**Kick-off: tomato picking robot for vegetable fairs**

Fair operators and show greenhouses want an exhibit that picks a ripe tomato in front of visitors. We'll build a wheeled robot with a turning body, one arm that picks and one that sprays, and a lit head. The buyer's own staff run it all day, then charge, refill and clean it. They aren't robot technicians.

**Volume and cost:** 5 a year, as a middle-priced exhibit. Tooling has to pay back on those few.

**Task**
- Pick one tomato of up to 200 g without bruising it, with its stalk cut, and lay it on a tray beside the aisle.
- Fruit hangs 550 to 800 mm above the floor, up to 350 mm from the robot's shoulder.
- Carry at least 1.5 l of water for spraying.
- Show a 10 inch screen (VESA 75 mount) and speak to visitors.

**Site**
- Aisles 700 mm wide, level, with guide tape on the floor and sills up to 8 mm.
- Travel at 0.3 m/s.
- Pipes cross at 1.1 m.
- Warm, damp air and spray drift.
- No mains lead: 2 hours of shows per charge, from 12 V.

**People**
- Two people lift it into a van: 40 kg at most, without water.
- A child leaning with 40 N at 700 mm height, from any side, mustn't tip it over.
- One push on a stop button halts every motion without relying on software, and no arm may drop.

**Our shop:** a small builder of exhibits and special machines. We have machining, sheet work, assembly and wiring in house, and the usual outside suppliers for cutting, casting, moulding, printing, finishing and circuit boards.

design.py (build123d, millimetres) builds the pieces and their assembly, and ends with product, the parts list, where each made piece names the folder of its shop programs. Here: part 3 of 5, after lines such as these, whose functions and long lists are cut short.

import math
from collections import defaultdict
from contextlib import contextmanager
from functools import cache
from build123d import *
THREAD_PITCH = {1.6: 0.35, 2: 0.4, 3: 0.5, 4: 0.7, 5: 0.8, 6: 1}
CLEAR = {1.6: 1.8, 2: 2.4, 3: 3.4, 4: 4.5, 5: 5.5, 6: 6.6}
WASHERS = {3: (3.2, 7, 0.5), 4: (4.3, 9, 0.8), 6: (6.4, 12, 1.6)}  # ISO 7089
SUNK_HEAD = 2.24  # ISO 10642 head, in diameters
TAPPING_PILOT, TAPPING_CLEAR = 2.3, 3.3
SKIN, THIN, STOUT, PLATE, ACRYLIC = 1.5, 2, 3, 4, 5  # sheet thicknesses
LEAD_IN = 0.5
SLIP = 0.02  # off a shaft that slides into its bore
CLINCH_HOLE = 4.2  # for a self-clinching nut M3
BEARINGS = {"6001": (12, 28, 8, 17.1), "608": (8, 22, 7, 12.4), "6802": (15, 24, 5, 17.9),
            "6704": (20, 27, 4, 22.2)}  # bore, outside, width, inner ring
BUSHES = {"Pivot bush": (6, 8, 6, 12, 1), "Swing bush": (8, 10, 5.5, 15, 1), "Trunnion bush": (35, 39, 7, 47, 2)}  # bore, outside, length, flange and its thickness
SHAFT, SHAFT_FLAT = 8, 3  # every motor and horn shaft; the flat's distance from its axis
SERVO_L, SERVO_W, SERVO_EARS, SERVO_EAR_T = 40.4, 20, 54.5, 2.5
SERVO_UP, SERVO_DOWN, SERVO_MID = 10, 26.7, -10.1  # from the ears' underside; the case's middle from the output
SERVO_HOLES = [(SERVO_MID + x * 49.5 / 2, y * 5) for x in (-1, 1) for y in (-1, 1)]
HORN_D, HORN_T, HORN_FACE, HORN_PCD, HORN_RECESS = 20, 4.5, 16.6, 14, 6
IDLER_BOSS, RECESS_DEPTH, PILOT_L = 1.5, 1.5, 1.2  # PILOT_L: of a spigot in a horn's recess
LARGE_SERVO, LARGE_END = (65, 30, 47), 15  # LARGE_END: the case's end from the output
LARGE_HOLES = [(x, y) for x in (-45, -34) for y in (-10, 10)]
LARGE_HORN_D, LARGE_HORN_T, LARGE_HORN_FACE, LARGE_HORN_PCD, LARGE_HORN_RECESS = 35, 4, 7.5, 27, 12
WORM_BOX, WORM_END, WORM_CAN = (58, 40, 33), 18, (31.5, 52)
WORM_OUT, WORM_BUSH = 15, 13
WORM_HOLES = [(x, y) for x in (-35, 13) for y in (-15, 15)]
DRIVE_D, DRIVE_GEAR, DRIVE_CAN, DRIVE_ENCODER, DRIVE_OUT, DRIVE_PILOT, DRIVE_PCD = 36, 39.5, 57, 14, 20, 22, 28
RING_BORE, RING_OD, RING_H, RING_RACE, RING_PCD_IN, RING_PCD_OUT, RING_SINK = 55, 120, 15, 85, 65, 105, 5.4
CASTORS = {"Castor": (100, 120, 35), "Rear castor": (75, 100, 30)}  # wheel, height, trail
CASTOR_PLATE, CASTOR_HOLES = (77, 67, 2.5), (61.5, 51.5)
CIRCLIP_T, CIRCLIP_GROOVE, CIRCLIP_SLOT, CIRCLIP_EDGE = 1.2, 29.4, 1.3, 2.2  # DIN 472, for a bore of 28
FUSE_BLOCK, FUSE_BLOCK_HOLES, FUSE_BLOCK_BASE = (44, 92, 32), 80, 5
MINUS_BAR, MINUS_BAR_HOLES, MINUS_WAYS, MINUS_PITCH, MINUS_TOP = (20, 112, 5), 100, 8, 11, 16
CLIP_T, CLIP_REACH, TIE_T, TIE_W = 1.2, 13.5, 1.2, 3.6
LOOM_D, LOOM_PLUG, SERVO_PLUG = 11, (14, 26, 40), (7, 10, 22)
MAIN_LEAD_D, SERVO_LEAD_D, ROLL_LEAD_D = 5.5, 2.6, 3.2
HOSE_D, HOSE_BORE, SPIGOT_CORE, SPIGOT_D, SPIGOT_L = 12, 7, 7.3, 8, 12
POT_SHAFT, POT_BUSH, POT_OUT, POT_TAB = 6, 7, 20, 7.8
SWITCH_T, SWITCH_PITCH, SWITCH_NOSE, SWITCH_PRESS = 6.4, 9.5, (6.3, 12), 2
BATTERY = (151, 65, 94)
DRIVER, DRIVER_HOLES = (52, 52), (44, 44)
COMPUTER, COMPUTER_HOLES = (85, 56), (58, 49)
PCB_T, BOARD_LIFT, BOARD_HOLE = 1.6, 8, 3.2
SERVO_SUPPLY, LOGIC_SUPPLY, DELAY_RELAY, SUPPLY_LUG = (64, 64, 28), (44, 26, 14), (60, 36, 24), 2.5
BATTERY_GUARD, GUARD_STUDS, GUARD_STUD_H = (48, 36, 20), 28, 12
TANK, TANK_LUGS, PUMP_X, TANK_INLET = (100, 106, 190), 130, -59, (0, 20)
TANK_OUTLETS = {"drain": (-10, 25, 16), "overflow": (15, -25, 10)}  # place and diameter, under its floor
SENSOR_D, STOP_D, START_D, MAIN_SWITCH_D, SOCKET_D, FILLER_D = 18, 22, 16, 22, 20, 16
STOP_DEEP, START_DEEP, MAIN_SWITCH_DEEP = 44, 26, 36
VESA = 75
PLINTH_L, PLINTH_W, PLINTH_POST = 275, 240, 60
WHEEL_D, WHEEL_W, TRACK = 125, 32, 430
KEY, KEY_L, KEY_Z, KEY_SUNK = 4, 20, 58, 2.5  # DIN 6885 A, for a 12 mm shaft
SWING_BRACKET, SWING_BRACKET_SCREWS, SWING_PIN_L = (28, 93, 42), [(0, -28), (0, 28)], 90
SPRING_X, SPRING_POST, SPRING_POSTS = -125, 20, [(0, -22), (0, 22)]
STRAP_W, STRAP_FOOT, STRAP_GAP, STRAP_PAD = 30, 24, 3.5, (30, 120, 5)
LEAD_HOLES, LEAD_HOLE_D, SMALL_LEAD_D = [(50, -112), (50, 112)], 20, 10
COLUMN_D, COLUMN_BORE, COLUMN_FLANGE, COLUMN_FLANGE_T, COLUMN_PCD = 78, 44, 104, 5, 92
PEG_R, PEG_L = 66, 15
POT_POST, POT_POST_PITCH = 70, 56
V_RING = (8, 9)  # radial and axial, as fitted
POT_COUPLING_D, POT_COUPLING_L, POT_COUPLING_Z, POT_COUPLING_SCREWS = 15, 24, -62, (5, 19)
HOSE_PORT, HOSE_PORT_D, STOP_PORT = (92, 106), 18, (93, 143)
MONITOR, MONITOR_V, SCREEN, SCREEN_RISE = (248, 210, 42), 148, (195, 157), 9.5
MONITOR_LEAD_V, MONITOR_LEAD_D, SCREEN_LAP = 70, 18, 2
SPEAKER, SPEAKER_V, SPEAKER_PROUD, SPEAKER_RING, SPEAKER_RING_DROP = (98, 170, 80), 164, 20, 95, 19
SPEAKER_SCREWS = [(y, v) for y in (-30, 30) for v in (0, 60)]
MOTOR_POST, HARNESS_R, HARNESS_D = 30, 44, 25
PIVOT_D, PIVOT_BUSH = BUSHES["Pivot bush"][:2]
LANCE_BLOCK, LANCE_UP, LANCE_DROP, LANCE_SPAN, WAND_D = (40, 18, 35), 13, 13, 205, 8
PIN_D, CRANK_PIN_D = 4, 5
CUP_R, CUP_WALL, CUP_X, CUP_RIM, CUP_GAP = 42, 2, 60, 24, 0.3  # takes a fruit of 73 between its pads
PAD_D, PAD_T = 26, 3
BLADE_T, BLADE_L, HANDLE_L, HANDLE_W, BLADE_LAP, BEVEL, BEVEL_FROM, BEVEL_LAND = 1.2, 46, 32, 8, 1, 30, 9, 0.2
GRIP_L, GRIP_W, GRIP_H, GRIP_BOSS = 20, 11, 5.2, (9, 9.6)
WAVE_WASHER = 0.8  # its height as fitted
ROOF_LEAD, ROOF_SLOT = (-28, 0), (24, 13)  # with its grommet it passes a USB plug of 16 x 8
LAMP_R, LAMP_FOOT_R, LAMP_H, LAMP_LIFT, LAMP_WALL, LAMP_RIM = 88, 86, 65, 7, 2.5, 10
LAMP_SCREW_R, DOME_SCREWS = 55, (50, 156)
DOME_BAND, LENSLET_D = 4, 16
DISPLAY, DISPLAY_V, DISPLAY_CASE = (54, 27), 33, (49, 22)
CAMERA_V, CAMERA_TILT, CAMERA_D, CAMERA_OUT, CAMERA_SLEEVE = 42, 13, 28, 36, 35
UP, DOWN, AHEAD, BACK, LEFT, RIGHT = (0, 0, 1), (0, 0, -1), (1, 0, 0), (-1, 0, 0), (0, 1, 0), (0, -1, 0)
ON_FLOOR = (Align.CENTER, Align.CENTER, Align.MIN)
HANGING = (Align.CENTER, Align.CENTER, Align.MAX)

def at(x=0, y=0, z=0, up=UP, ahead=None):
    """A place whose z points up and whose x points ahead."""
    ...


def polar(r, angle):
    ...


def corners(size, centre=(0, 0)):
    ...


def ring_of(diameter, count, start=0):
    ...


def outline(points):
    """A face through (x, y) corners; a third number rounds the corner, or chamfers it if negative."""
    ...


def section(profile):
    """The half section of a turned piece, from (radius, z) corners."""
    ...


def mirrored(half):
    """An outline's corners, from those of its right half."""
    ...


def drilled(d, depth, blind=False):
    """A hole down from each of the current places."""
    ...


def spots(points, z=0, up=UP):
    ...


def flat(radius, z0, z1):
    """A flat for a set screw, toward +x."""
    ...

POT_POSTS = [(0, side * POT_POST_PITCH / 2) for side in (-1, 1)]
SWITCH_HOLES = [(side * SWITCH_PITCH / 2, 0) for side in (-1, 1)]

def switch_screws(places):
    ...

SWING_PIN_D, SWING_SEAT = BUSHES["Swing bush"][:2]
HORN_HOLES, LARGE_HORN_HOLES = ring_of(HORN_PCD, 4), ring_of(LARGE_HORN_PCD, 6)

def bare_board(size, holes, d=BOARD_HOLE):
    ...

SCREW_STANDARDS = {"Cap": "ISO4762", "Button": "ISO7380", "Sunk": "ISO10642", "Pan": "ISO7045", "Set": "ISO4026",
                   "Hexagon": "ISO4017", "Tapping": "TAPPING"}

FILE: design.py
HEADS = {"Cap": {3: (5.5, 3, 2.5), 4: (7, 4, 3), 5: (8.5, 5, 4), 6: (10, 6, 5)},
         "Button": {3: (5.7, 1.65, 2), 4: (7.6, 2.2, 2.5), 5: (9.5, 2.75, 3), 6: (10.5, 3.3, 4)},
         "Pan": {1.6: (3.2, 1.3, 0), 2: (4, 1.6, 0)}, "Hexagon": {4: (7, 2.8, 0), 6: (10, 4, 0)}, "Tapping": {2.9: (5.5, 2.4, 0)}}  # across, high, key


def socket(key, z, depth):
    extrude(Pos(0, 0, z) * outline(ring_of(key / math.cos(math.pi / 6), 6)), depth, dir=DOWN, mode=Mode.SUBTRACT)


def hexagon(flats, z, height):
    extrude(Pos(0, 0, z) * outline(ring_of(flats / math.cos(math.pi / 6), 6)), height, dir=UP)


@cache
def make_screw(kind, d, length):
    tip = [(0, -length), (0.3, -length), (d / 2, 2.3 - length)] if kind == "Tapping" else [(0, -length), (d / 2, -length, -0.1 * d)]
    with BuildPart() as screw:
        if kind == "Set":
            revolve(section([*tip, (d / 2, 0), (0, 0)]), Axis.Z)
            socket(d / 2, 0, 0.4 * d)
        elif kind == "Sunk":
            revolve(section([*tip, (d / 2, (1 - SUNK_HEAD) * d / 2), (SUNK_HEAD * d / 2, 0), (0, 0)]), Axis.Z)
            socket(0.6 * d, 0, 0.4 * d)
        elif kind == "Hexagon":
            revolve(section([*tip, (d / 2, 0), (0, 0)]), Axis.Z)
            hexagon(HEADS[kind][d][0], 0, HEADS[kind][d][1])
        else:
            across, high, key = HEADS[kind][d]
            revolve(section([*tip, (d / 2, 0), (across / 2, 0), (across / 2, high, -0.08 * d if kind == "Cap" else 0.8 * high), (0, high)]), Axis.Z)
            if key:
                socket(key, high, 0.55 * high)
            else:
                with Locations((0, 0, high)):
                    Box(0.5 * across, 0.12 * across, high, mode=Mode.SUBTRACT)
                    Box(0.12 * across, 0.5 * across, high, mode=Mode.SUBTRACT)
    return screw.part


@cache
def make_shoulder_screw(d, length, thread, thread_length):
    """Its shoulder seats on z = 0."""
    head, high = {4: (7, 2.5), 5: (8, 3), 6: (10, 4.5), 8: (13, 5.5)}[d]
    with BuildPart() as screw:
        revolve(section([(0, -thread_length), (thread / 2, -thread_length, -0.3), (thread / 2, 0), (d / 2 - SLIP, 0),
                         (d / 2 - SLIP, length), (head / 2, length), (head / 2, length + high, -0.3), (0, length + high)]), Axis.Z)
        socket(d / 2, length + high, 0.6 * high)
    return screw.part


@cache
def make_ring(inside, outside, height):
    """A washer, shim, spacer sleeve or bearing ring."""
    with BuildPart() as ring:
        revolve(section([(inside / 2, 0), (outside / 2, 0), (outside / 2, height), (inside / 2, height)]), Axis.Z)
    return ring.part


def make_inner_ring(size):
    inside, _, width, shoulder = BEARINGS[size]
    return make_ring(inside, shoulder, width)


@cache
def make_outer_ring(size):
    _, outside, width, shoulder = BEARINGS[size]
    seal, rim = shoulder / 2 + 0.1, max(outside / 2 - 2.2, shoulder / 2 + 0.8)
    with BuildPart() as ring:
        revolve(section([(seal, 0.3), (rim, 0.3), (rim, 0), (outside / 2, 0, -0.3), (outside / 2, width, -0.3),
                         (rim, width), (rim, width - 0.3), (seal, width - 0.3)]), Axis.Z)
    return ring.part


@cache
def make_nut(d, flats, height, collar=0):
    with BuildPart() as nut:
        hexagon(flats, 0, height)
        if collar:
            Cylinder(0.45 * flats, height + collar, align=ON_FLOOR)
        with spots([(0, 0)], height + collar):
            drilled(d, height + collar)
    return nut.part


PANEL_NUT_RIM, PANEL_NUT_H = 3, 5


def make_panel_nut(d):
    return make_ring(d, d + 2 * PANEL_NUT_RIM, PANEL_NUT_H)


POST_THREAD = 10


@cache
def make_standoff(d, length, stud):
    with BuildPart() as standoff:
        hexagon({3: 5.5, 4: 7, 6: 10}[d], 0, length)
        with Locations(at(z=length), *([] if stud else [at(up=DOWN)])):
            drilled(d, min(POST_THREAD, length - 2))
        if stud:
            Cylinder(d / 2, stud, align=HANGING)
    return standoff.part


@cache
def make_clinch_nut():
    with BuildPart() as nut:
        revolve(section([(1.5, -0.9), (CLINCH_HOLE / 2, -0.9), (CLINCH_HOLE / 2, 0), (3.15, 0), (3.15, 1.5), (1.5, 1.5)]), Axis.Z)
    return nut.part


@cache
def make_circlip():
    r = CIRCLIP_GROOVE / 2
    with BuildPart() as clip:
        with BuildSketch():
            Circle(r)
            with Locations((0, -0.6)):
                Circle(r - 2.3, mode=Mode.SUBTRACT)
            with Locations((0, -r)):  # lugs
                Rectangle(13.4, 9.6)
                Rectangle(5.4, 10, mode=Mode.SUBTRACT)
            Circle(r, mode=Mode.INTERSECT)
            with Locations((-4.7, -11.6), (4.7, -11.6)):
                Circle(1, mode=Mode.SUBTRACT)
        extrude(amount=CIRCLIP_T)
    return clip.part


@cache
def make_cable_clip():
    """Its screw stands on the origin; the cable runs along y."""
    r = LOOM_D / 2
    with BuildPart() as clip:
        with BuildSketch(Plane.XZ):
            with Locations((-CLIP_REACH, r + CLIP_T)):
                Circle(r + CLIP_T)
            with Locations((-CLIP_REACH, 0)):
                Rectangle(CLIP_REACH + 5, 2 * CLIP_T, align=(Align.MIN, Align.MIN))
            with Locations((-CLIP_REACH, r + CLIP_T)):
                Circle(r, mode=Mode.SUBTRACT)
        extrude(amount=5, both=True)
        with spots([(0, 0)], 2 * CLIP_T):
            drilled(4.4, 2 * CLIP_T)
    return clip.part


def cable_tie(inside, head):
    """Drawn tight round an outline, with its head at a point."""
    with BuildPart() as tie:
        with BuildSketch():
            add(Face(inside.outer_wire().offset_2d(TIE_T)))
        extrude(amount=TIE_W / 2, both=True)
        with Locations(head):
            Box(4.6, 6.4, 6.2)
        extrude(inside, TIE_W, both=True, mode=Mode.SUBTRACT)
    return tie.part


TIE_POST_R = 3.5  # half the width across the standoff's flats
TIE_REACH = TIE_POST_R + 0.6 + LOOM_D / 2


@cache
def make_loom_tie():
    """Round a post on the origin, and the loom beside it toward +x."""
    r = LOOM_D / 2
    return cable_tie(outline([(-TIE_POST_R - 0.6, -TIE_POST_R, 1.5), (TIE_REACH + r, -r - 1, r), (TIE_REACH + r, r + 1, r), (-TIE_POST_R - 0.6, TIE_POST_R, 1.5)]),
                     (TIE_REACH + r + 2.3, 0))


@cache
def make_lead_tie():
    """Round the twisted leads of the right arm."""
    with BuildSketch() as bundle:
        Circle(1.5 * SERVO_LEAD_D + 0.2)
    return cable_tie(bundle.face(), (1.5 * SERVO_LEAD_D + 2.5, 0))

@cache
def make_plug(thick, wide, long):
    """Plug and socket, mated, with the latch that keys them."""
    with BuildPart() as plug:
        Box(thick, wide, long, align=ON_FLOOR)
        with Locations((thick / 2, 0, long / 2)):
            Box(0.4 * thick, 0.3 * wide, 0.4 * long)
    return plug.part


@cache
def make_servo_tie():
    """Round a servo's case, and its lead on the +y side."""
    x, y = SERVO_L / 2, SERVO_W / 2
    return cable_tie(Pos(SERVO_MID, 0) * outline([(-x, -y, 1.5), (x, -y, 1.5), (x, y + 0.2, 1.5), (0, y + 2.2, 1), (-x, y + 0.2, 1.5)]),
                     (SERVO_MID, -y - 2))


@cache
def make_hose_clip():
    with BuildPart() as clip:
        add(make_ring(HOSE_D, HOSE_D + 1.2, 7))
        with Locations((HOSE_D / 2 + 0.2, 0, 0)):  # the pinched ear
            Box(2.6, 3.5, 7, align=(Align.MIN, Align.CENTER, Align.MIN))
    return clip.part


@cache
def make_key():
    with BuildPart() as key:
        with BuildSketch():
            SlotOverall(KEY_L, KEY)
        extrude(amount=KEY)
    return key.part


@cache
def make_bush(name):
    """Its flange stands on z = 0."""
    inside, outside, length, collar, t = BUSHES[name]
    with BuildPart() as bush:
        revolve(section([(inside / 2 + SLIP, t - length), (outside / 2 + SLIP, t - length, -0.3),
                         (outside / 2 + SLIP, 0), (collar / 2, 0), (collar / 2, t), (inside / 2 + SLIP, t)]), Axis.Z)
    return bush.part


@cache
def make_grommet(hole, panel):
    r = hole / 2
    with BuildPart() as grommet:
        revolve(section([(r - 2, -1.5), (r + 1, -1.5, 0.7), (r + 1, 0), (r, 0), (r, panel),
                         (r + 1, panel), (r + 1, panel + 1.5, 0.7), (r - 2, panel + 1.5)]), Axis.Z)
    return grommet.part


@cache
def make_roof_grommet():
    length, width = ROOF_SLOT
    with BuildPart() as grommet:
        for z, height, more, mode in ((-1.5, 1.5, 2, Mode.ADD), (0, STOUT, 0, Mode.ADD), (STOUT, 1.5, 2, Mode.ADD), (-1.5, STOUT + 3, -4, Mode.SUBTRACT)):
            with BuildSketch(Plane.XY.offset(z)):
                SlotOverall(length + more, width + more, rotation=90)
            extrude(amount=height, mode=mode)
    return grommet.part


@cache
def make_v_ring():
    """Stretched onto a shaft; its lip runs on the face z = 0."""
    r, (wide, high) = COLUMN_D / 2 - 0.7, V_RING
    with BuildPart() as ring:
        revolve(section([(r, 2.2), (r + 1.5, 2.2), (r + wide - 1, 0), (r + wide, 0), (r + wide, 0.8), (r + 3, 3.4), (r + 6, 4), (r + 6, high), (r, high)]), Axis.Z)
    return ring.part


# ======== Bought units ========

@cache
def make_servo(idler=False):
    with BuildPart() as case:
        with BuildSketch(Plane.XY.offset(-SERVO_DOWN)):
            with Locations((SERVO_MID, 0)):
                RectangleRounded(SERVO_L, SERVO_W, 1.5)
        extrude(amount=SERVO_UP + SERVO_DOWN)
        with BuildSketch(Plane.XY.offset(5), Plane.XY.offset(-18)):  # seams of lid and floor
            with Locations((SERVO_MID, 0)):
                Rectangle(SERVO_L + 1, SERVO_W + 1)
                RectangleRounded(SERVO_L - 0.6, SERVO_W - 0.6, 1.2, mode=Mode.SUBTRACT)
        extrude(amount=0.3, mode=Mode.SUBTRACT)
        with BuildSketch():
            with Locations((SERVO_MID, 0)):
                RectangleRounded(SERVO_EARS, SERVO_W, 1.6)
            with Locations(*SERVO_HOLES):
                Circle(CLEAR[3] / 2, mode=Mode.SUBTRACT)  # with their eyelets
        extrude(amount=SERVO_EAR_T)
        with Locations((0, 0, SERVO_UP)):
            Cylinder(6.5, 1.6, align=ON_FLOOR)
        with spots([(0, 0)], SERVO_UP + 1.6):
            drilled(6, 8)
        if idler:
            with Locations((0, 0, -SERVO_DOWN)):
                Cylinder(4, IDLER_BOSS, align=HANGING)
            with spots([(0, 0)], -SERVO_DOWN - IDLER_BOSS, DOWN):
                drilled(3, 6)
    return case.part


@cache
def make_servo_output():
    """The 25-tooth spline with its disc horn screwed on."""
    with BuildPart() as output:
        revolve(section([(0, 4), (2.95, 4), (2.95, HORN_FACE - HORN_T), (HORN_D / 2, HORN_FACE - HORN_T, -0.3),
                         (HORN_D / 2, HORN_FACE, -0.3), (0, HORN_FACE)]), Axis.Z)
        with spots([(0, 0)], HORN_FACE):
            drilled(HORN_RECESS, RECESS_DEPTH)
        with spots(HORN_HOLES, HORN_FACE):
            drilled(3, HORN_T)
    return output.part


LARGE_IDLER = -LARGE_SERVO[2] - IDLER_BOSS


@cache
def make_large_servo():
    """Its front face, with four threads, is z = 0."""
    length, width, height = LARGE_SERVO
    with BuildPart() as case:
        with BuildSketch():
            with Locations((LARGE_END - length / 2, 0)):
                RectangleRounded(length, width, 3)
        extrude(amount=-height)
        with BuildSketch(Plane.XY.offset(-14), Plane.XY.offset(-38)):  # seams of lid and floor
            with Locations((LARGE_END - length / 2, 0)):
                Rectangle(length + 1, width + 1)
                RectangleRounded(length - 0.6, width - 0.6, 2.7, mode=Mode.SUBTRACT)
        extrude(amount=0.3, mode=Mode.SUBTRACT)
        Cylinder(9, 2.5, align=ON_FLOOR)
        with Locations((0, 0, -height)):
            Cylinder(6, IDLER_BOSS, align=HANGING)
        with spots([(0, 0)], 2.5):
            drilled(8.1, 9)
        with spots([(0, 0)], LARGE_IDLER, DOWN):
            drilled(5, 11)
        with spots(LARGE_HOLES):
            drilled(3, 7)
    return case.part


@cache
def make_large_servo_output():
    r, back = LARGE_HORN_D / 2, LARGE_HORN_FACE - LARGE_HORN_T
    with BuildPart() as output:
        revolve(section([(0, -6.2), (4, -6.2), (4, back), (r, back, -0.3), (r, LARGE_HORN_FACE, -0.3), (0, LARGE_HORN_FACE)]), Axis.Z)
        with spots([(0, 0)], LARGE_HORN_FACE):
            drilled(LARGE_HORN_RECESS, RECESS_DEPTH)
        with spots(LARGE_HORN_HOLES, LARGE_HORN_FACE):
            drilled(3, LARGE_HORN_T)
    return output.part


@cache
def make_worm_motor():
    length, width, height = WORM_BOX
    with BuildPart() as motor:
        with BuildSketch():
            with Locations((WORM_END - length / 2, 0)):
                RectangleRounded(length, width, 3)
        extrude(amount=-height)
        Cylinder((WORM_BUSH - SLIP) / 2, 1, align=ON_FLOOR)
        with Locations(at(WORM_END - length, 0, -height / 2, BACK)):
            Cylinder(WORM_CAN[0] / 2, WORM_CAN[1], align=ON_FLOOR)
            Cylinder(6, WORM_CAN[1] + 2.4, align=ON_FLOOR)
            with Locations((-10, 0, WORM_CAN[1]), (10, 0, WORM_CAN[1])):  # tags
                Box(0.6, 2.8, 6, align=ON_FLOOR)
        with spots([(0, 0)], 1):
            drilled(SHAFT + 0.1, height + 1)
        with spots(WORM_HOLES):
            drilled(4, 6)
    return motor.part


@cache
def make_worm_shaft():
    back, r = -WORM_BOX[2] - WORM_OUT, (SHAFT - SLIP) / 2
    with BuildPart() as shaft:
        revolve(section([(0, back), (r, back, -0.4), (r, WORM_OUT, -0.4), (0, WORM_OUT)]), Axis.Z)
        flat(SHAFT_FLAT, WORM_OUT - 12, WORM_OUT)
        flat(SHAFT_FLAT, back, back + 12)
    return shaft.part


DRIVE_L = DRIVE_GEAR + DRIVE_CAN + DRIVE_ENCODER


@cache
def make_wheel_motor():
    r, can = DRIVE_D / 2, -DRIVE_GEAR - DRIVE_CAN
    with BuildPart() as motor:
        revolve(section([(0, -DRIVE_L), (r - 2, -DRIVE_L, 1), (r - 2, can), (r - 0.4, can, 1), (r - 0.4, -DRIVE_GEAR),
                         (r, -DRIVE_GEAR), (r, 0, -0.4), (DRIVE_PILOT / 2, 0), (DRIVE_PILOT / 2, 2.5, -0.3),
                         (SHAFT / 2 + 0.05, 2.5), (SHAFT / 2 + 0.05, -7), (0, -7)]), Axis.Z)
        with Locations((0, 0, -DRIVE_L)):  # six-way plug
            Box(15, 5, 4.5, align=HANGING)
        with spots(ring_of(DRIVE_PCD, 4, 45)):
            drilled(3, 7)
    return motor.part


@cache
def make_wheel_motor_shaft():
    with BuildPart() as shaft:
        revolve(section([(0, -6.8), ((SHAFT - SLIP) / 2, -6.8), ((SHAFT - SLIP) / 2, DRIVE_OUT, -0.4), (0, DRIVE_OUT)]), Axis.Z)
        flat(SHAFT_FLAT, DRIVE_OUT - 15, DRIVE_OUT)
    return shaft.part


@cache
def make_drive_wheel():
    r, half = WHEEL_D / 2, WHEEL_W / 2
    side = [(14, half), (18, 4), (46, 4), (48, half), (r, half, 8)]
    with BuildPart() as wheel:
        revolve(section([(6, half, -LEAD_IN), *side, *[(x, -z, *rest) for x, z, *rest in reversed(side)],
                         (8.5, -half), (8.5, -half - 4), (6, -half - 4, -LEAD_IN)]), Axis.Z)
        with Locations((6, 0, 0)):
            Box(3.6, KEY + 0.04, 2 * WHEEL_W, mode=Mode.SUBTRACT)
    return wheel.part


CASTOR_CROWN = -CASTOR_PLATE[2] - 9


def castor_axle(name):
    wheel, height, trail = CASTORS[name]
    return at(-trail, 0, wheel / 2 - height, LEFT)


@cache
def make_castor_plate():
    with BuildPart() as plate:
        with BuildSketch():
            RectangleRounded(*CASTOR_PLATE[:2], 6)
            with Locations(*corners(CASTOR_HOLES)):
                Circle(CLEAR[6] / 2, mode=Mode.SUBTRACT)
        extrude(amount=-CASTOR_PLATE[2])
        revolve(section([(0, -2), (18, -2), (23, -6.6), (5, -6.6), (5, CASTOR_CROWN - 2.7),
                         (7.4, CASTOR_CROWN - 2.7), (5, CASTOR_CROWN - 5), (0, CASTOR_CROWN - 5)]), Axis.Z)  # ball race and king pin
    return plate.part


@cache
def make_castor_fork(name):
    x, _, z = castor_axle(name).position
    with BuildPart() as fork:
        extrude(Plane.XZ * outline([(25, CASTOR_CROWN), (-25, CASTOR_CROWN), (x - 13, z - 10, 8), (x + 6, z - 10, 8), (25, CASTOR_CROWN - 9)]),
                18.5, both=True)
        with Locations((0, 0, CASTOR_CROWN - 2.5)):
            Box(120, 32, CASTORS[name][1], align=HANGING, mode=Mode.SUBTRACT)
        with Locations((0, 0, CASTOR_CROWN)):
            Cone(25, 23, 4.7, align=ON_FLOOR)
            Cylinder(5.1, 12, mode=Mode.SUBTRACT)
        with Locations(castor_axle(name)):
            Cylinder(4, 48)
    return fork.part


@cache
def make_castor_wheel(name):
    tread = CASTORS[name][0] / 2
    side = [(4.1, 15.8), (9, 15.8), (9, 5), (tread - 12.5, 5), (tread - 11.5, 12.5), (tread, 12.5, 4)]
    with BuildPart() as wheel:
        revolve(section(side + [(r, -z, *rest) for r, z, *rest in reversed(side)]), Axis.Z)
    return wheel.part


RACE_V = 4.2  # half the diagonal of a roller


@cache
def make_waist_outer_ring():
    r, mid = RING_RACE / 2 + 0.25, RING_H / 2
    with BuildPart() as ring:
        revolve(section([(r, 0), (RING_OD / 2, 0, -0.7), (RING_OD / 2, RING_H, -0.7), (r, RING_H),
                         (r, mid + RACE_V), (r + RACE_V, mid), (r, mid - RACE_V)]), Axis.Z)
        with spots(ring_of(RING_PCD_OUT, 8), RING_H):
            drilled(9.5, RING_SINK)
            drilled(CLEAR[5], RING_H)
    return ring.part


@cache
def make_waist_inner_ring():
    r, mid = RING_RACE / 2, RING_H / 2
    with BuildPart() as ring:
        revolve(section([(RING_BORE / 2, 0, -0.7), (r - 0.25, 0), (r - 0.25, mid - RACE_V), (r, mid - RACE_V), (r + RACE_V, mid),
                         (r, mid + RACE_V), (r - 0.25, mid + RACE_V), (r - 0.25, RING_H), (RING_BORE / 2, RING_H, -0.7)]), Axis.Z)
        with spots(ring_of(RING_PCD_IN, 8), RING_H):
            drilled(5, RING_H)
    return ring.part


@cache
def make_pot():
    with BuildPart() as pot:
        revolve(section([(0, -18), (11, -18, 0.8), (11, 0, -0.5), (POT_BUSH / 2, 0), (POT_BUSH / 2, 7),
                         (POT_SHAFT / 2 + 0.05, 7), (POT_SHAFT / 2 + 0.05, -3), (0, -3)]), Axis.Z)
        with Locations((POT_TAB, 0, 0)):
            Cylinder(1.35, 1.5, align=ON_FLOOR)
        with Locations(*[(-13, 0, z) for z in (-4, -9, -14)]):  # lugs
            Box(6, 2.4, 0.6)
    return pot.part


@cache
def make_pot_shaft():
    with BuildPart() as shaft:
        revolve(section([(0, -2.8), ((POT_SHAFT - SLIP) / 2, -2.8), ((POT_SHAFT - SLIP) / 2, POT_OUT, -0.4), (0, POT_OUT)]), Axis.Z)
        flat(1.5, POT_OUT - 10, POT_OUT)
    return shaft.part


@cache
def make_limit_switch():
    with BuildPart() as switch:
        with Locations((0, 2.2, 0)):
            Box(19.8, 10.2, SWITCH_T, align=ON_FLOOR)
        with BuildSketch(Plane.XY.offset(1.4)):
            with Locations(*[(x, -6) for x in (-8, 0.8, 8)]):  # tags
                Rectangle(0.6, 6.6)
        extrude(amount=SWITCH_T - 2.8)
        with spots(SWITCH_HOLES, SWITCH_T):
            drilled(2.35, SWITCH_T)
    return switch.part


@cache
def make_limit_switch_lever():
    x, y = SWITCH_NOSE
    with BuildPart() as lever:
        extrude(Pos(0, 0, 1.4) * outline([(-9, 7.3), (-7, 7.3), (x - 3, y - 2.6), (x, y - 0.45, 0.7), (x + 2.6, y - 2.8), (x + 2.8, y - 2.5),
                                          (x, y, 1), (x - 3.1, y - 2.3), (-7.1, 7.6), (-9, 7.6)]), SWITCH_T - 2.8, dir=UP)
    return lever.part


@cache
def make_battery():
    with BuildPart() as battery:
        with BuildSketch():
            RectangleRounded(*BATTERY[:2], 3)
        extrude(amount=BATTERY[2])
        chamfer(battery.edges().group_by(Axis.Z)[-1], 1.5)
        with Locations(*[(15 - BATTERY[0] / 2, y, BATTERY[2]) for y in (-22, 22)]):  # 6.3 mm tabs
            Box(0.8, 6.3, 7, align=ON_FLOOR)
    return battery.part


@cache
def make_battery_pad():
    with BuildPart() as pad:
        Box(*STRAP_PAD, align=ON_FLOOR)
    return pad.part


def barbs(root, way):
    """The outline of a hose tail's three barbs, from its root at that z toward way times +z."""
    step = SPIGOT_L / 3
    return [(r, root + way * z) for k in range(3) for r, z in ((SPIGOT_CORE / 2, k * step + 1), (SPIGOT_D / 2, k * step + 1), (SPIGOT_CORE / 2, (k + 1) * step))]


PUMP_TOP = 74


@cache
def make_tank():
    with BuildPart() as tank:
        with BuildSketch():
            RectangleRounded(*TANK[:2], 14)
        extrude(amount=TANK[2])
        fillet(tank.edges().group_by(Axis.Z)[-1], 8)
        with BuildSketch():
            SlotCenterToCenter(TANK_LUGS, 18, rotation=90)
        extrude(amount=5)
        with Locations((PUMP_X, 0, 0)):
            add(Solid.revolve(section([(0, 10), (12, 10), (12, PUMP_TOP - 2), (SPIGOT_CORE / 2, PUMP_TOP - 2), *barbs(PUMP_TOP, 1), (0, PUMP_TOP + SPIGOT_L)]),
                              360, Axis.Z))
        with Locations((*TANK_INLET, TANK[2])):  # push-in fitting of the filling tube
            Cylinder(7, 10, align=ON_FLOOR)
        for x, y, d in TANK_OUTLETS.values():  # the drain with its screw cap, and the standpipe that vents the tank and spills what is too much
            with Locations((x, y, 0)):
                Cylinder(d / 2, 24, align=HANGING)
        with spots([TANK_OUTLETS["overflow"][:2]], -24, DOWN):
            drilled(HOSE_BORE, 24)
        with spots([(0, side * TANK_LUGS / 2) for side in (-1, 1)], 5):
            drilled(CLEAR[4], 5)
    return tank.part


@cache
def make_fuse_block():
    width, length, height = FUSE_BLOCK
    with BuildPart() as block:
        with BuildSketch():
            RectangleRounded(width, length, 5)
        extrude(amount=FUSE_BLOCK_BASE)
        with Locations((-8, 0, 0)):  # fuses, under their lid
            Box(26, 64, height, align=ON_FLOOR)
        with Locations((14, 0, 0)), GridLocations(0, 14, 1, 4):  # a screw for each way
            Cylinder(4, 14, align=ON_FLOOR)
        with Locations((-13, -FUSE_BLOCK_HOLES / 2, 0)):  # the common stud
            Cylinder(2.5, 22, align=ON_FLOOR)
        with spots([(0, side * FUSE_BLOCK_HOLES / 2) for side in (-1, 1)], FUSE_BLOCK_BASE):
            drilled(CLEAR[4], FUSE_BLOCK_BASE)
    return block.part


@cache
def make_minus_bar():
    width, length, base = MINUS_BAR
    with BuildPart() as bar:
        with BuildSketch():
            RectangleRounded(width, length, 4)
        extrude(amount=base)
        Box(width - 6, MINUS_WAYS * MINUS_PITCH, MINUS_TOP - 4, align=ON_FLOOR)
        with GridLocations(0, MINUS_PITCH, 1, MINUS_WAYS):  # a screw for each ring terminal
            Cylinder(4, MINUS_TOP, align=ON_FLOOR)
        with spots([(0, side * MINUS_BAR_HOLES / 2) for side in (-1, 1)], base):
            drilled(CLEAR[4], base)
    return bar.part


def module(size, holes, parts, d=3.2):
    """A bought circuit board with its tall parts, each (x, y, length, width, height)."""
    with BuildPart() as board:
        add(bare_board(size, holes, d))
        for x, y, *box in parts:
            with Locations((x, y, PCB_T)):
                Box(*box, align=ON_FLOOR)
    return board.part


@cache
def make_motor_driver():
    return module(DRIVER, corners(DRIVER_HOLES), [(0, 0, 22, 24, 14), (0, 21, 30, 8, 10), (0, -21, 30, 8, 10), (21, 0, 6, 20, 9)])


@cache
def make_computer():
    return module(COMPUTER, corners(COMPUTER_HOLES),
                  [(0, 2, 20, 20, 10), (36, 9, 13, 14, 15), (36, -9, 13, 14, 15), (-38, 0, 9, 16, 7), (0, 24, 44, 5, 8)])


@cache
def make_lamp_driver():
    return module((42, 26), [(-17, 0), (17, 0)], [(0, 3, 12, 8, 3), (0, -9, 22, 6, 7)], TAPPING_CLEAR)


def potted_case(length, width, height):
    Box(length, width, height, align=ON_FLOOR)
    add(Solid.extrude(outline(mirrored([(length / 2 + 11, side * 5, 4.5) for side in (-1, 1)])), (0, 0, SUPPLY_LUG)))
    with spots([(side * (length / 2 + 6), 0) for side in (-1, 1)], SUPPLY_LUG):
        drilled(CLEAR[3], SUPPLY_LUG)


@cache
def make_converter(length, width, height):
    with BuildPart() as converter:
        potted_case(length, width, height)
        with Locations((0, 0, height)), GridLocations(6, 0, int(length // 6) - 1, 1):  # fins
            Box(3, width, height / 2, mode=Mode.SUBTRACT)
    return converter.part


@cache
def make_delay_relay():
    with BuildPart() as relay:
        potted_case(*DELAY_RELAY)
    return relay.part


@cache
def make_battery_guard():
    with BuildPart() as guard:
        potted_case(*BATTERY_GUARD)
        with Locations((0, 0, BATTERY_GUARD[2])), GridLocations(GUARD_STUDS, 0, 2, 1):  # studs, M6
            Cylinder(3, GUARD_STUD_H, align=ON_FLOOR)
    return guard.part


@cache
def make_panel_unit(d, collar, high, deep):
    """A switch, socket or sensor that goes into a round hole, its collar on z = 0."""
    with BuildPart() as unit:
        revolve(section([(0, -deep), (d / 2, -deep, -1), (d / 2, 0), (collar / 2, 0), (collar / 2, high, 1.2),
                         (d / 2 - 2, high), (d / 2 - 2, high - 1), (0, high - 1)]), Axis.Z)
    return unit.part


@cache
def make_stop_head():
    with BuildPart() as head:
        revolve(section([(0, 10), (8.8, 10), (8.8, 20), (20, 20, 1.5), (20, 39, 9.5), (0, 39)]), Axis.Z)
    return head.part


@cache
def make_charge_socket():
    with BuildPart() as socket_:
        with BuildSketch():
            RectangleRounded(30, 56, 10)
        extrude(amount=16)
        fillet(socket_.edges().group_by(Axis.Z)[-1], 6)
        Cylinder(SOCKET_D / 2, 24, align=HANGING)
    return socket_.part


@cache
def make_monitor():
    width, height, depth = MONITOR
    with BuildPart() as monitor:
        with BuildSketch():
            RectangleRounded(130, 110, 10)
        with BuildSketch(Plane.XY.offset(13)):
            RectangleRounded(170, 120, 10)
        loft()
        extrude(Plane.YZ * outline([(-52, 22), (-47, 16), (40, 12), (height / 2 - 3, 20), (height / 2 - 3, 22)]), width / 2 - 1.5, both=True)
        with BuildSketch(Plane.XY.offset(22)):
            RectangleRounded(width, height, 3)
        extrude(amount=depth - 22)
        fillet(monitor.faces().sort_by(Axis.Z)[-1].edges(), 1.5)
        with BuildSketch(Plane((0, SCREEN_RISE, depth))):
            Rectangle(SCREEN[0] + 8, SCREEN[1] + 8)
        with BuildSketch(Plane((0, SCREEN_RISE, depth - 4))):
            Rectangle(*SCREEN)
        loft(mode=Mode.SUBTRACT)
        with Locations((0, SCREEN_RISE, depth - 4)):
            Box(*[side + 4 * SCREEN_LAP for side in SCREEN], 1, align=HANGING, mode=Mode.SUBTRACT)
        with Locations((0, 8 - height / 2, depth)), GridLocations(15, 0, 7, 1):  # keys
            Box(10, 3, 2.4)
        with Locations((0, 25, 18)), GridLocations(width - 3, 6, 2, 23):  # vents
            Box(4, 2.5, 7, mode=Mode.SUBTRACT)
        with spots(corners((VESA, VESA)), 0, DOWN):
            drilled(4, 8)
    return monitor.part


@cache
def make_screen():
    with BuildPart() as screen:
        Box(*[side + 2 * SCREEN_LAP for side in SCREEN], 1, align=ON_FLOOR)
    return screen.part


@cache
def make_speaker():
    width, height, depth = SPEAKER
    with BuildPart() as speaker:
        with BuildSketch():
            RectangleRounded(width, height, 5)
        extrude(amount=depth)
        fillet(speaker.faces().sort_by(Axis.Z)[-1].edges(), 1)
        with Locations((0, 61, depth)):  # tweeter
            Cone(11, 18, 4, align=HANGING, mode=Mode.SUBTRACT)
        with Locations((0, 61, depth - 11)):
            Sphere(10)
        with spots(SPEAKER_SCREWS, 0, DOWN):
            drilled(4, 8)
    return speaker.part


@cache
def make_dome():
    """Smooth outside, with rings of lenslets inside."""
    inner, band = LAMP_R - LAMP_WALL, DOME_BAND
    with BuildPart() as dome:
        revolve(section([(inner, 0), (LAMP_R + 1.2, 0), (LAMP_R + 1.2, 2.5), (LAMP_R, 2.5), (LAMP_R, band + LAMP_R, LAMP_R),
                         (0, band + LAMP_R), (0, band + inner), (inner, band + inner, inner)]), Axis.Z)
        lenslets = []
        for row, count in enumerate((28, 26, 22, 18, 13, 7, 1)):
            for k in range(count):
                lenslets.append(Pos(0, 0, band) * Rot(0, 0, 360 * (k + 0.3 + row / 2) / count) * Rot(0, 72 - 12 * row, 0) * Pos(0, 0, inner - 2))
        with Locations(*lenslets):
            Cone(LENSLET_D / 2 - 3, LENSLET_D / 2 + 0.5, 2.5, align=ON_FLOOR)
        with spots(corners(DOME_SCREWS)):
            Cylinder(4, 14, align=ON_FLOOR)
        with spots(corners(DOME_SCREWS), 0, DOWN):
            drilled(TAPPING_PILOT, 9)
    return dome.part


@cache
def make_camera():
    r = CAMERA_D / 2
    with BuildPart() as camera:
        revolve(section([(0, -40), (r, -40, -1), (r, 0), (r + 4, 0), (r + 4, 7, -1), (r, 7), (r, 10), (r + 2, 10, -0.5),
                         (r + 2, 21, -0.5), (r + 1, 21), (r + 1, 24), (r + 2, 24, -0.5), (r + 2, CAMERA_OUT, -1),
                         (r - 1, CAMERA_OUT), (r - 5, CAMERA_OUT - 5), (0, CAMERA_OUT - 3)]), Axis.Z)
        with Locations(*[at(r + 1, 0, z, AHEAD) for z in (14, 29)]):  # locking screws of zoom and focus
            Cylinder(1.6, 7, align=ON_FLOOR)
    return camera.part


DIGIT_BARS = [(0, y, 4, 1.2) for y in (-5.5, 0, 5.5)] + [(x, y, 1.2, 4) for x in (-2.8, 2.8) for y in (-2.75, 2.75)]


@cache
def make_display():
    with BuildPart() as display:
        Box(*DISPLAY, 1.5, align=ON_FLOOR)
        Box(*DISPLAY_CASE, 14, align=HANGING)
        for x, y, *bar in DIGIT_BARS:
            with Locations((x + 2, y, 1.5)), GridLocations(9, 0, 4, 1):
                Box(*bar, 0.6, mode=Mode.SUBTRACT)
    return display.part


@cache
def make_lamp_motor():
    with BuildPart() as motor:
        Box(12, 10, 9, align=HANGING)
        with BuildSketch(Plane.XY.offset(-9)):
            Circle(6)
            Rectangle(12, 10, mode=Mode.INTERSECT)
        extrude(amount=-20)
        Cylinder(2, 0.7, align=ON_FLOOR)
        with spots([(0, 0)], 0.7):
            drilled(3.1, 5)
        with spots([(-4.5, 0), (4.5, 0)]):
            drilled(1.6, 3)
    return motor.part


@cache
def make_lamp_motor_shaft():
    with BuildPart() as shaft:
        with Locations((0, 0, -4)):
            Cylinder(1.5, 14, align=ON_FLOOR)
        flat(1, 2, 10)
    return shaft.part


@cache
def make_led_plate():
    with BuildPart() as plate:
        Cylinder(4.5, 8, align=ON_FLOOR)
        with Locations((0, 0, 8)):
            Cylinder(32, PCB_T, align=ON_FLOOR)
        with Locations((0, 0, 8 + PCB_T)), PolarLocations(21, 6):
            Cylinder(4, 2.5, align=ON_FLOOR)
            Cylinder(2.7, 5, align=ON_FLOOR)
        with BuildSketch():  # D bore; it slides onto the motor's shaft, so nothing is pressed through the gearbox
            Circle(1.5 + SLIP)
            with Locations((2 + SLIP, 0)):
                Rectangle(2, 4, mode=Mode.SUBTRACT)
        extrude(amount=6, mode=Mode.SUBTRACT)
    return plate.part


WAND_END = -LANCE_SPAN - LANCE_BLOCK[0] - SPIGOT_L - 2


@cache
def make_wand():
    """The lance's tube, open from its hose tail to its nozzle; z runs forward from the front block's face."""
    r = WAND_D / 2
    with BuildPart() as wand:
        revolve(section([(2.5, WAND_END), *barbs(WAND_END + SPIGOT_L, -1)[::-1], (SPIGOT_CORE / 2, WAND_END + SPIGOT_L),
                         (r, WAND_END + SPIGOT_L), (r, 0), (7.5, 0, -0.5), (7.5, 14),
                         (6, 15), (6, 30, 4), (0.6, 30), (0.6, 26), (2.5, 24)]), Axis.Z)
    return wand.part


@cache
def make_finger_pad():
    """Stuck in a bowl, whose centre is the origin."""
    r, edge = CUP_R - CUP_WALL, math.degrees(math.asin(PAD_D / 2 / (CUP_R - CUP_WALL)))
    arcs = [Edge.make_three_point_arc(*[polar(radius, 90 - a) for a in (0, edge / 2, edge)]) for radius in (r, r - PAD_T)]
    with BuildPart() as pad:
        revolve(Plane.XZ * Face(Wire([*arcs, *[Edge.make_line(arcs[0] @ end, arcs[1] @ end) for end in (0, 1)]])), Axis.Z)
    return pad.part


# ======== What each piece is ========

PIECES = {}


def made(material, finish, *names):
    for name in names:
        PIECES[name] = {"folder": name.lower().replace(" ", "_"), "material": material, "finish": finish}


def bought(name, sold_as, material, finish, grams, threads=(), **more):
    PIECES[name] = {"bought": sold_as, "material": material, "finish": finish, "grams": grams,
                    **({"threads": list(threads)} if threads else {}), **more}


def threads(d, points, z0, z1, male=False, pitch=None):
    return [{"male": male, "d": d, "pitch": pitch or THREAD_PITCH[d], "from": [x, y, z0], "to": [x, y, z1]} for x, y in points]


AXIS = [(0, 0)]
SHEET, BAR = "aluminium 5052-H32", "aluminium 6061-T6"
CREAM, WHITE, GLOSS_BLACK = "#efe9c8 plastic", "#f4f4f2 plastic", "#0c0d10 paint"

made(SHEET, "aluminium", "Chassis", "Top plate", "Battery strap", "Battery stop", "Sensor bar", "Range bracket", "Splash screen",
     "Swing arm", "Swing bracket", "Spring plate", "Wheel motor plate", "Pot plate", "Side frame", "Torso floor", "Speaker bracket",
     "Shoulder motor plate", "Roll bracket", "Wrist fork", "Hand bracket")
made(SHEET, "polished aluminium", "Plinth")
made(SHEET, GLOSS_BLACK, "Skirt", "Service door")
made(SHEET, "#e9eaec paint", "Front panel", "Back panel", "Right panel", "Left panel", "Torso roof")
made(SHEET, "#efe9c8 paint", "Crank")
made(BAR, "aluminium", "Post", "Leg", "Wheel block", "Waist column", "Waist pinion", "Pot coupling", "Shoulder coupling", "Trunnion",
     "Elbow hub", "Forearm rod", "Wrist bracket", "Shoulder inner spacer", "Elbow inner spacer", "Forearm inner spacer")
made("aluminium 7075-T6", "#ddd5b0 anodised aluminium", "Scissors gear")
made("stainless steel 303", "stainless steel", "Wheel axle", "Shoulder shaft")
made("stainless steel 304", "stainless steel", "Castor spring")
made("stainless steel 420", "stainless steel", "Horn shaft", "Wrist shaft", "Idler pin", "Blade")
made("PA6", CREAM, "Shoulder disc", "Lance block")
made("acetal (POM)", CREAM, "Waist gear", "Shoulder flange", "Shoulder spacer", "Servo block", "Elbow block", "Elbow spacer",
     "Forearm block", "Forearm spacer", "Hand gear")
made("acrylic", "clear", "Yoke disc", "Trunnion cheek", "Pivot cheek", "Horn plate", "Pivot plate", "Arm web", "Wrist hub", "Lance plate")
made("ABS", WHITE, "Deck", "Neck", "Head plate")
made("PA12", "#f1e6bd plastic", "Left finger", "Right finger")
made("PA12", "#a9c93a paint", "Blade grip")
made("PA12", "#c3c7d0 paint", "Lamp housing")
made("PA12", WHITE, "Camera holder")
made("FR4", "green", "Base board", "Arm board")

for name, sold_as, grams, finish in (("Strong servo", "hobby servo standard 80 g, digital, steel gears, 6 V, 180 deg, 4.5 N m, with potentiometer",
                                      78, "black plastic"),
                                     ("Middle servo", "hobby servo standard 65 g, digital, 6 V, 270 deg, 2.8 N m, with potentiometer",
                                      64, "black plastic"),
                                     ("Small servo", "hobby servo standard 55 g, metal gears, 6 V, 180 deg, 1 N m, with potentiometer",
                                      54, "black plastic"),
                                     ("Wrist servo", "hobby servo standard 60 g with idler, digital, 6 V, 180 deg, 1.5 N m, with potentiometer",
                                      60, "#d98a4a plastic")):
    bought(name, sold_as, "PA6-GF30", finish, grams,
           threads(3, AXIS, -SERVO_DOWN - IDLER_BOSS, 6 - SERVO_DOWN - IDLER_BOSS) if "idler" in sold_as else ())
    bought(name + " horn", sold_as, "aluminium", "aluminium", 4, threads(3, HORN_HOLES, HORN_FACE, HORN_FACE - HORN_T))
LARGE_SERVO_NAME = "robot servo 65 x 30 x 47 with idler, digital, steel gears, aluminium case, 6 V, 180 deg, 9 N m, with potentiometer"
bought("Large servo", LARGE_SERVO_NAME, "aluminium", "aluminium", 180,
       threads(3, LARGE_HOLES, 0, -7) + threads(5, AXIS, LARGE_IDLER, LARGE_IDLER + 11))
bought("Large servo horn", LARGE_SERVO_NAME, "aluminium", "aluminium", 13, threads(3, LARGE_HORN_HOLES, LARGE_HORN_FACE, LARGE_HORN_FACE - LARGE_HORN_T))
for name, rating in (("Waist motor", "30 rpm, 1.8 N m"), ("Shoulder motor", "10 rpm, 3.5 N m")):
    sold_as = f"worm gear motor 12 V {rating}, 58 x 40, two 8 mm shafts, with suppression capacitors"
    bought(name, sold_as, "zinc alloy", "zinc alloy", 390, threads(4, WORM_HOLES, 0, -6))
    bought(name + " shaft", sold_as, "steel", "steel", 24)
WHEEL_MOTOR = "planetary gear motor 36 mm, 12 V, 60 rpm, 3 N m, encoder, with suppression capacitors"
bought("Wheel motor", WHEEL_MOTOR, "steel", "nickel", 410, threads(3, ring_of(DRIVE_PCD, 4, 45), 0, -7))
bought("Wheel motor shaft", WHEEL_MOTOR, "steel", "steel", 11)
LAMP_MOTOR = "micro gear motor N20 6 V, 30 rpm, 0.05 N m, encoder, with suppression capacitor"
bought("Lamp motor", LAMP_MOTOR, "steel", "nickel", 11, threads(1.6, [(-4.5, 0), (4.5, 0)], 0, -3))
bought("Lamp motor shaft", LAMP_MOTOR, "steel", "steel", 0.7)
for name, travel in (("Waist potentiometer", "three turns"), ("Shoulder potentiometer", "one turn of 340 deg, no stops")):
    sold_as = f"potentiometer 10k, {travel}, 22 mm, 6 mm shaft"
    bought(name, sold_as, "PBT-GF30", "blue plastic", 17, threads(POT_BUSH, AXIS, 0, 7, True, 0.75))
    bought(name + " shaft", sold_as, "steel", "steel", 4)
bought("Potentiometer nut", "panel nut M7 x 0.75", "brass", "nickel", 0.8, threads(POT_BUSH, AXIS, 0, 2, pitch=0.75))
WAIST_RING = "bolted crossed roller bearing 55 x 120 x 15, static 29.5 kN"
bought("Waist bearing outer ring", WAIST_RING, "bearing steel", "ground steel", 631)
bought("Waist bearing inner ring", WAIST_RING, "bearing steel", "ground steel", 369, threads(5, ring_of(RING_PCD_IN, 8), RING_H, 0))
for name, fork, wheel in (("Castor", 240, 150), ("Rear castor", 194, 92)):
    sold_as = f"swivel castor {CASTORS[name][0]} x 25, {CASTORS[name][1]} high, rubber tread, plate 77 x 67 with holes for M6, 60 kg"
    bought(name + " plate", sold_as, "zinc steel", "zinc steel", 153)
    bought(name + " fork", sold_as, "zinc steel", "zinc steel", fork)
    bought(name + " wheel", sold_as, "rubber", "grey rubber", wheel)
bought("Drive wheel", "drive wheel 125 x 32, rubber tyre on an aluminium core, bore 12 with keyway", "aluminium", "black rubber", 420)
bought("Wheel key", "parallel key 4 x 4 x 20, DIN 6885 A", "steel", "steel", 2.4)
bought("Wheel washer", "mudguard washer 4.3 x 20 x 1.5", "zinc steel", "zinc steel", 3.5)
LIMIT_SWITCH = "subminiature microswitch with formed lever, 3 A"
bought("Limit switch", LIMIT_SWITCH, "PBT-GF30", "black plastic", 2)
bought("Limit switch lever", LIMIT_SWITCH, "stainless spring steel 301", "stainless steel", 0.2, flexible=True)
bought("Battery", "sealed lead battery 12 V 9 Ah, 151 x 65 x 94", "ABS", "dark grey plastic", 2500)
bought("Battery pad", "self-adhesive foam strip 30 x 5, 120 long", "foam", "black", 2)
bought("Fuse block", "blade fuse block, four ways on one stud, with lid; fuses 20 A, 25 A, 25 A and 5 A", "PBT-GF30", "black plastic", 85)
bought("Minus bar", "bus bar 100 A, eight M4 screw terminals on an insulating base", "PBT-GF30", "black plastic", 65)
bought("Battery guard", "low-voltage disconnect relay 12 V 50 A, solid state, off under 11.3 V for 30 s, on at 12.5 V, potted", "PBT-GF30", "black plastic", 70)
bought("Tank", "spray tank 2 l with overflow standpipe, drain cap and pump 12 V 25 W", "HDPE", "white plastic", 390)
bought("Motor driver", "dual H-bridge motor driver module 12 V, 2 x 7 A, with adjustable current limit, varnished", "FR4", "red plastic", 32)
bought("Computer", "single-board computer 5 V 8 W with heat sink", "FR4", "green plastic", 60)
bought("Lamp driver", "LED and motor driver module 6 V 1 A", "FR4", "green plastic", 9)
bought("Servo converter", "step-down converter 12 V to 6 V, 30 A, with soft start, potted", "aluminium", "aluminium", 190)
bought("Delay relay", "off-delay relay 12 V 30 A, set to 3 s, no draw at rest, potted", "PBT-GF30", "black plastic", 70)
bought("Logic converter", "step-down converter 12 V to 5 V, 3 A, potted", "aluminium", "aluminium", 30)
STOP_BUTTON = "emergency stop button 22 mm, 40 mm head, 2 NC"
PANEL_UNITS = {"Stop button": (STOP_BUTTON, "black plastic", 45, STOP_D, 29, 11, STOP_DEEP),
               "Start button": ("push button 16 mm, 1 NO, with lamp 12 V, IP65", "green plastic", 12, START_D, 20, 4, START_DEEP),
               "Main switch": ("main switch, rotary, 22 mm, 12 V 50 A, IP65", "black plastic", 45, MAIN_SWITCH_D, 30, 12, MAIN_SWITCH_DEEP),
               "Filler": ("bulkhead filling coupling 16 mm with cap, push-in 8", "black plastic", 10, FILLER_D, 22, 8, 26),
               "Line sensor": ("infrared reflex sensor M18, 5 V", "nickel", 35, SENSOR_D, 24, 8, 40),
               "Range sensor": ("ultrasonic range sensor M18, 5 V", "nickel", 40, SENSOR_D, 24, 8, 40)}
for name, (sold_as, finish, grams, d, _, _, deep) in PANEL_UNITS.items():
    bought(name, sold_as, "PA6-GF30", finish, grams, threads(d, AXIS, 0, -deep, True, 1))
bought("Stop button head", STOP_BUTTON, "PA6-GF30", "red plastic", 12)
bought("Charge socket", "charging socket 12 V 5 A with cover, 20 mm", "PA6-GF30", "black plastic", 30, threads(SOCKET_D, AXIS, 0, -24, True, 1))
for d in (16, 18, 20, 22):
    bought(f"Panel nut M{d}", f"ring nut M{d} x 1", "PA6-GF30", "black plastic", 1.5, threads(d, AXIS, 0, PANEL_NUT_H, pitch=1))
MONITOR_NAME, SPEAKER_NAME = "LCD monitor 10 inch, 12 V 8 W, VESA 75", "loudspeaker cabinet 98 x 170 x 80 with amplifier, 5 V 3 W"
bought("Monitor", MONITOR_NAME, "ABS", "#e6e3d6 plastic", 1150, threads(4, corners((VESA, VESA)), 0, 8))
bought("Monitor screen", MONITOR_NAME, "glass", "#08090b plastic", 150)
bought("Loudspeaker", SPEAKER_NAME, "ABS", "black plastic", 750, threads(4, SPEAKER_SCREWS, 0, 8))
bought("Loudspeaker ring", SPEAKER_NAME, "ABS", "chrome", 1)
bought("Lamp dome", "lens dome 176 mm for an LED effect lamp, UV stabilised", "PC", "#cfc6f2 clear", 170)
bought("LED plate", "LED plate 64 mm, six colours, 6 V 3 W, with hub", "aluminium", "white plastic", 16)
bought("Camera", "USB colour camera 28 mm with zoom lens, 5 V 1 W", "aluminium", "black plastic", 95)
bought("Display", "LED display module, four digits, 5 V", "ABS", "black plastic", 18)
bought("Spray wand", "spray wand 8 mm with cone nozzle", "PP", "#2b6fd6 plastic", 14)
bought("Finger pad", "self-adhesive foam pad 26 x 3", "foam", "white", 0.2)
for name, (inside, outside, length, collar, _) in BUSHES.items():
    bought(name, f"flanged plain bush {inside} x {outside} x {length:g}, flange {collar}, plastic", "acetal (POM)", "grey plastic",
           round(make_bush(name).volume * 0.0014, 1))
bought("Wave washer", f"wave washer 4.3 x 9 x 0.2, 1.4 high, 15 N at {WAVE_WASHER}", "stainless spring steel 301", "stainless steel", 0.1)
bought("Column seal", "V-ring seal for a shaft of 78, 9 high as fitted", "rubber EPDM", "black rubber", 13)
bought("Servo spacer", "aluminium spacer 3.2 x 6 x 10", "aluminium", "aluminium", 0.5)
bought("Arm sleeve", "aluminium spacer 4.3 x 8 x 10", "aluminium", "aluminium", 1)
bought("Large washer", "large washer ISO 7093 M4, 4.3 x 12 x 1", "zinc steel", "zinc steel", 0.8)
bought("Thrust washer", "thrust washer 4.1 x 10 x 1, hardened", "stainless steel 420", "stainless steel", 0.5)
bought("Circlip", "bore circlip DIN 472 28 x 1.2, groove 29.4 x 1.3", "spring steel", "blackened spring steel", 1.8, flexible=True)

bought("Cable clip", f"nylon P-clip {LOOM_D} mm, 10 wide, M4, black", "PA6", "black plastic", 0.9, flexible=True)
bought("Loom tie", "cable tie 3.6 x 140, nylon, 180 N", "PA6", "white plastic", 0.4, flexible=True)
bought("Servo tie", "cable tie 3.6 x 200, nylon, 180 N", "PA6", "white plastic", 0.8, flexible=True)
bought("Lead tie", "cable tie 3.6 x 100, nylon, black", "PA6", "black plastic", 0.3, flexible=True)
bought("Loom plug", "in-line connector, plug and socket, keyed and latched, 8 poles of 20 A", "PA6", "black plastic", 28)
bought("Servo plug", "in-line connector, plug and socket, keyed and latched, 3 poles of 5 A", "PA6", "white plastic", 1.6)
bought("Hose cuff", "ribbed spray hose 7 x 12 with smooth cuffs", "rubber EPDM", "#c9ccd0 plastic", 1.2)
bought("Hose clip", "ear clip for a 12 mm hose, 7 wide", "stainless steel 304", "stainless steel", 1.6, flexible=True)
bought("Roof grommet", "oval rubber grommet, slit, hole 24 x 13, panel 3", "rubber EPDM", "black rubber", 1)
GROMMETS = {"Plate grommet": (LEAD_HOLE_D, PLATE), "Harness grommet": (HARNESS_D, PLATE), "Small grommet": (SMALL_LEAD_D, PLATE),
            "Panel grommet": (HOSE_PORT_D, SKIN)}
for name, (hole, panel) in GROMMETS.items():
    bought(name, f"rubber grommet, hole {hole}, panel {panel}", "rubber EPDM", "black rubber", round(hole * (panel + 4) / 150, 1))
STANDOFFS = {"Board standoff": (3, BOARD_LIFT, 4), "Waist peg": (4, PEG_L, 8), "Long standoff": (4, POT_POST, 8),
             "Plinth standoff": (4, PLINTH_POST, 10), "Motor standoff": (4, MOTOR_POST, 0), "Spring standoff": (4, SPRING_POST, 8)}
for name, (d, length, stud) in STANDOFFS.items():
    deep = min(POST_THREAD, length - 2)
    sold_as = f"male-female hexagon standoff M{d} x {length} + {stud}, brass" if stud else f"hexagon standoff M{d} x {length}, female-female, brass"
    bought(name, sold_as, "brass", "nickel", round(0.015 * d * d * length, 1),
           threads(d, AXIS, length, length - deep) + threads(d, AXIS, 0, -stud or deep, male=stud > 0))
CRANK_PIN_L = GRIP_BOSS[1] + 0.4
SHOULDER_SCREWS = {"Swing pin": (SWING_PIN_D, SWING_PIN_L, 6, 11), "Roll pivot screw": (PIVOT_D, 16, 5, 9.5),
                   "Crank pin": (CRANK_PIN_D, CRANK_PIN_L, 3, 3), "Short pin": (PIN_D, 3, 3, 5),
                   "Scissors pin": (PIN_D, 2 * BLADE_T + WASHERS[4][2] + WAVE_WASHER, 3, 5)}
for name, (d, length, thread, reach) in SHOULDER_SCREWS.items():
    bought(name, f"shoulder screw {d} x {length:g}, M{thread} x {reach} with locking patch, 12.9, nickel-plated",
           "alloy steel 42CrMo4", "nickel", round(make_shoulder_screw(d, length, thread, reach).volume * 0.0078, 1), threads(thread, AXIS, 0, -reach, male=True))
for name, standard, sizes in (("Lock nut", "ISO10511", (3, 4, 5, 6)), ("Washer", "ISO7089", WASHERS)):
    PIECES.update({f"{name} M{d}": {"bought": f"{standard} M{d}"} for d in sizes})
PIECES["Clinch nut"] = {"bought": "CLINCH M3"}
for size in ("6001", "608", "6802"):
    PIECES[f"Bearing {size} outer ring"] = PIECES[f"Bearing {size} inner ring"] = {"bought": f"BEARING {size}"}
for ring, grams in (("outer", 3.4), ("inner", 2.3)):
    bought(f"Bearing 6704 {ring} ring", "deep groove ball bearing 6704-2RS, 20 x 27 x 4", "bearing steel", "ground steel", grams)


# ======== Putting it together ========

PLACES, BODIES, STEPS = defaultdict(list), defaultdict(list), [[]]
JOINS, JOINTS, DRIVES, COUPLES, BENDS = [], [], [], [], []


def point(place, *local):
    return [round(v, 3) for v in (place * Pos(*local or (0, 0, 0))).position]


def toward(place, way=UP):
    return [round(v, 6) for v in (place * Pos(*way)).position - place.position]


def copy_of(name, body, place):
    PLACES[name].append(place)
    BODIES[body].append(f"{name}-{len(PLACES[name])}")
    return BODIES[body][-1]


def step(copies, way=None, travel=None, **moves):
    STEPS[-1].append({"put": copies, **(moves or {"from": way, "travel": travel})} if STEPS[-1] else {"put": copies})


def tie_on(name, body, place):
    """A cable tie, closed where it sits."""
    step([copy_of(name, body, place)], in_place="tied")
    return BODIES[body][-1]


def put(name, body, *places, way=UP, travel=60):
    """Puts copies in, each from a way that is given in its own axes. Gives the last one's name."""
    batches = defaultdict(list)
    for place in places:
        batches[tuple(toward(place, way))].append(copy_of(name, body, place))
    for direction, copies in batches.items():
        step(copies, list(direction), travel)
    return BODIES[body][-1]


def unit(*parts, way=UP, travel=60):
    """Puts in the parts of a bought unit, each a name, a body and a place."""
    copies = [copy_of(*part) for part in parts]
    step(copies, toward(parts[0][2], way), travel)
    return copies


@contextmanager
def aside(name, place=Pos(), way=UP, travel=100, **moves):
    """What is put in here is built on the bench, and goes in as one."""
    STEPS.append([])
    yield
    steps = STEPS.pop()
    STEPS[-1].append({"group": name, "steps": steps})
    step(["@" + name], toward(place, way), travel, **moves)


def on(place, points, z=0, up=UP):
    return [place * at(x, y, z, up) for x, y in points]


# Screws have a locking patch of nylon, but for these: they cut their own thread, take a lock nut, stretch enough to stay tight, or carry next to nothing.
PLAIN = [("Tapping", 2.9, 9.5), ("Tapping", 2.9, 16), ("Pan", 1.6, 4), ("Pan", 2, 12), ("Cap", 4, 35), ("Cap", 5, 20), ("Cap", 5, 80),
         ("Cap", 6, 16), ("Cap", 6, 80), ("Button", 6, 16), ("Hexagon", 6, 60)]


def screws(kind, d, length, body, places, finish=None, deep=12):
    size = f"{'' if kind == 'Tapping' else 'M'}{d}x{length}"
    name = f"{'Black screw' if finish else kind + ' screw'} {size}" + " with locking patch" * (not finish and (kind, d, length) not in PLAIN)
    PIECES[name] = {"bought": f"{SCREW_STANDARDS[kind]} {size}", **({"finish": finish} if finish else {})}
    return put(name, body, *places, travel=length + deep)


def washers(d, body, places):
    """Lays washers, and gives the places on top of them."""
    put(f"Washer M{d}", body, *places, travel=20)
    return [place * Pos(0, 0, WASHERS[d][2]) for place in places]


def set_screw(d, length, body, place, z, flat_r, deep=12):
    """Comes from +x, and bears on a flat."""
    screws("Set", d, length, body, [place * at(flat_r + length, 0, z, AHEAD)], deep=deep)


def bush(name, body, place, seat):
    JOINS.append([put(name, body, place, travel=20), seat, "press"])


def bearing(size, place, fixed, moving, seat, way):
    """Presses a bearing into its seat, and gives the name of its inner ring."""
    outer, inner = unit((f"Bearing {size} outer ring", fixed, place), (f"Bearing {size} inner ring", moving, place), way=way)
    JOINS.append([outer, seat, "press"])
    return inner


def hinge(name, fixed, moving, place, way=UP, span=None, pose=0, **more):
    JOINTS.append({"name": name, "type": "hinge", "on": fixed, "moves": moving, "at": point(place),
                   "axis": toward(place, way), **({"range": [span[0] - pose, span[1] - pose]} if span else {}), **more})


def drive(joint, by, rated, peak, speed, **more):
    DRIVES.append({"joint": joint, "by": by, "rated": rated, "peak": peak, "speed": speed, **more})


def servo(name, place, turn, fixed, moving, way=UP):
    return unit((name, fixed, place), (name + " horn", moving, place * Rot(0, 0, turn)), way=way)


def board(name, body, floor, holes):
    put("Board standoff", body, *on(floor, holes), travel=20)
    put(name, body, floor * Pos(0, 0, BOARD_LIFT))
    screws("Button", 3, 6, body, on(floor, holes, BOARD_LIFT + PCB_T))


def panel_unit(name, place, d, wall, *parts, body="base"):
    unit((name, body, place), *[(part, body, place) for part in parts])
    put(f"Panel nut M{d}", body, place * at(z=-wall, up=DOWN))


def hose_end(body, place, spigot):
    """The hose's cuff, pushed on a spigot whose root is the place, and its ear clip."""
    cuff = put("Hose cuff", body, place, travel=30)
    JOINS.extend([[cuff, spigot, "press"], [put("Hose clip", body, place * Pos(0, 0, 2), travel=20), cuff, "clamp"]])


def limit_switch_pair(body, place, switches, up):
    """On the face z = 0 of the place, on its side up. Gives the levers' names."""
    seats = [place * Pos(0, 0, min(up[2], 0) * SWITCH_T) * switch for switch in switches]
    levers = [unit(("Limit switch", body, seat), ("Limit switch lever", body, seat), way=(0, 0, flip * up[2]), travel=30)[1]
              for seat, flip in zip(seats, (1, -1))]
    screws("Pan", 2, 12, body, on(place, switch_screws(switches), up[2] * SWITCH_T, up))
    return levers


def worm_drive(name, label, place, turn, fixed, moving):
    """A worm gearmotor under a plate that lies on the place, with a potentiometer on its second shaft."""
    shaft, face, pot = place * Rot(0, 0, turn), -POT_POST - THIN, name.replace("motor", "potentiometer")
    by = unit((name, fixed, place), (name + " shaft", moving, shaft), way=DOWN)
    screws("Button", 4, 8, fixed, on(place, WORM_HOLES, PLATE))
    put("Pot coupling", moving, shaft * Pos(0, 0, POT_COUPLING_Z), way=DOWN)
    set_screw(3, 6, moving, shaft, POT_COUPLING_Z + POT_COUPLING_SCREWS[1], SHAFT_FLAT)
    put("Long standoff", fixed, *on(place, POT_POSTS, 0, DOWN), travel=100)
    with aside(label + " potentiometer", place, DOWN, 40):
        put("Pot plate", fixed, place * Pos(0, 0, face))
        unit((pot, fixed, place * Pos(0, 0, face)), (pot + " shaft", moving, shaft * Pos(0, 0, face)), way=DOWN)
        put("Potentiometer nut", fixed, place * Pos(0, 0, -POT_POST))
    screws("Button", 4, 8, fixed, on(place, POT_POSTS, face, DOWN))
    set_screw(3, 6, moving, shaft, POT_COUPLING_Z + POT_COUPLING_SCREWS[0], 1.5)
    return by
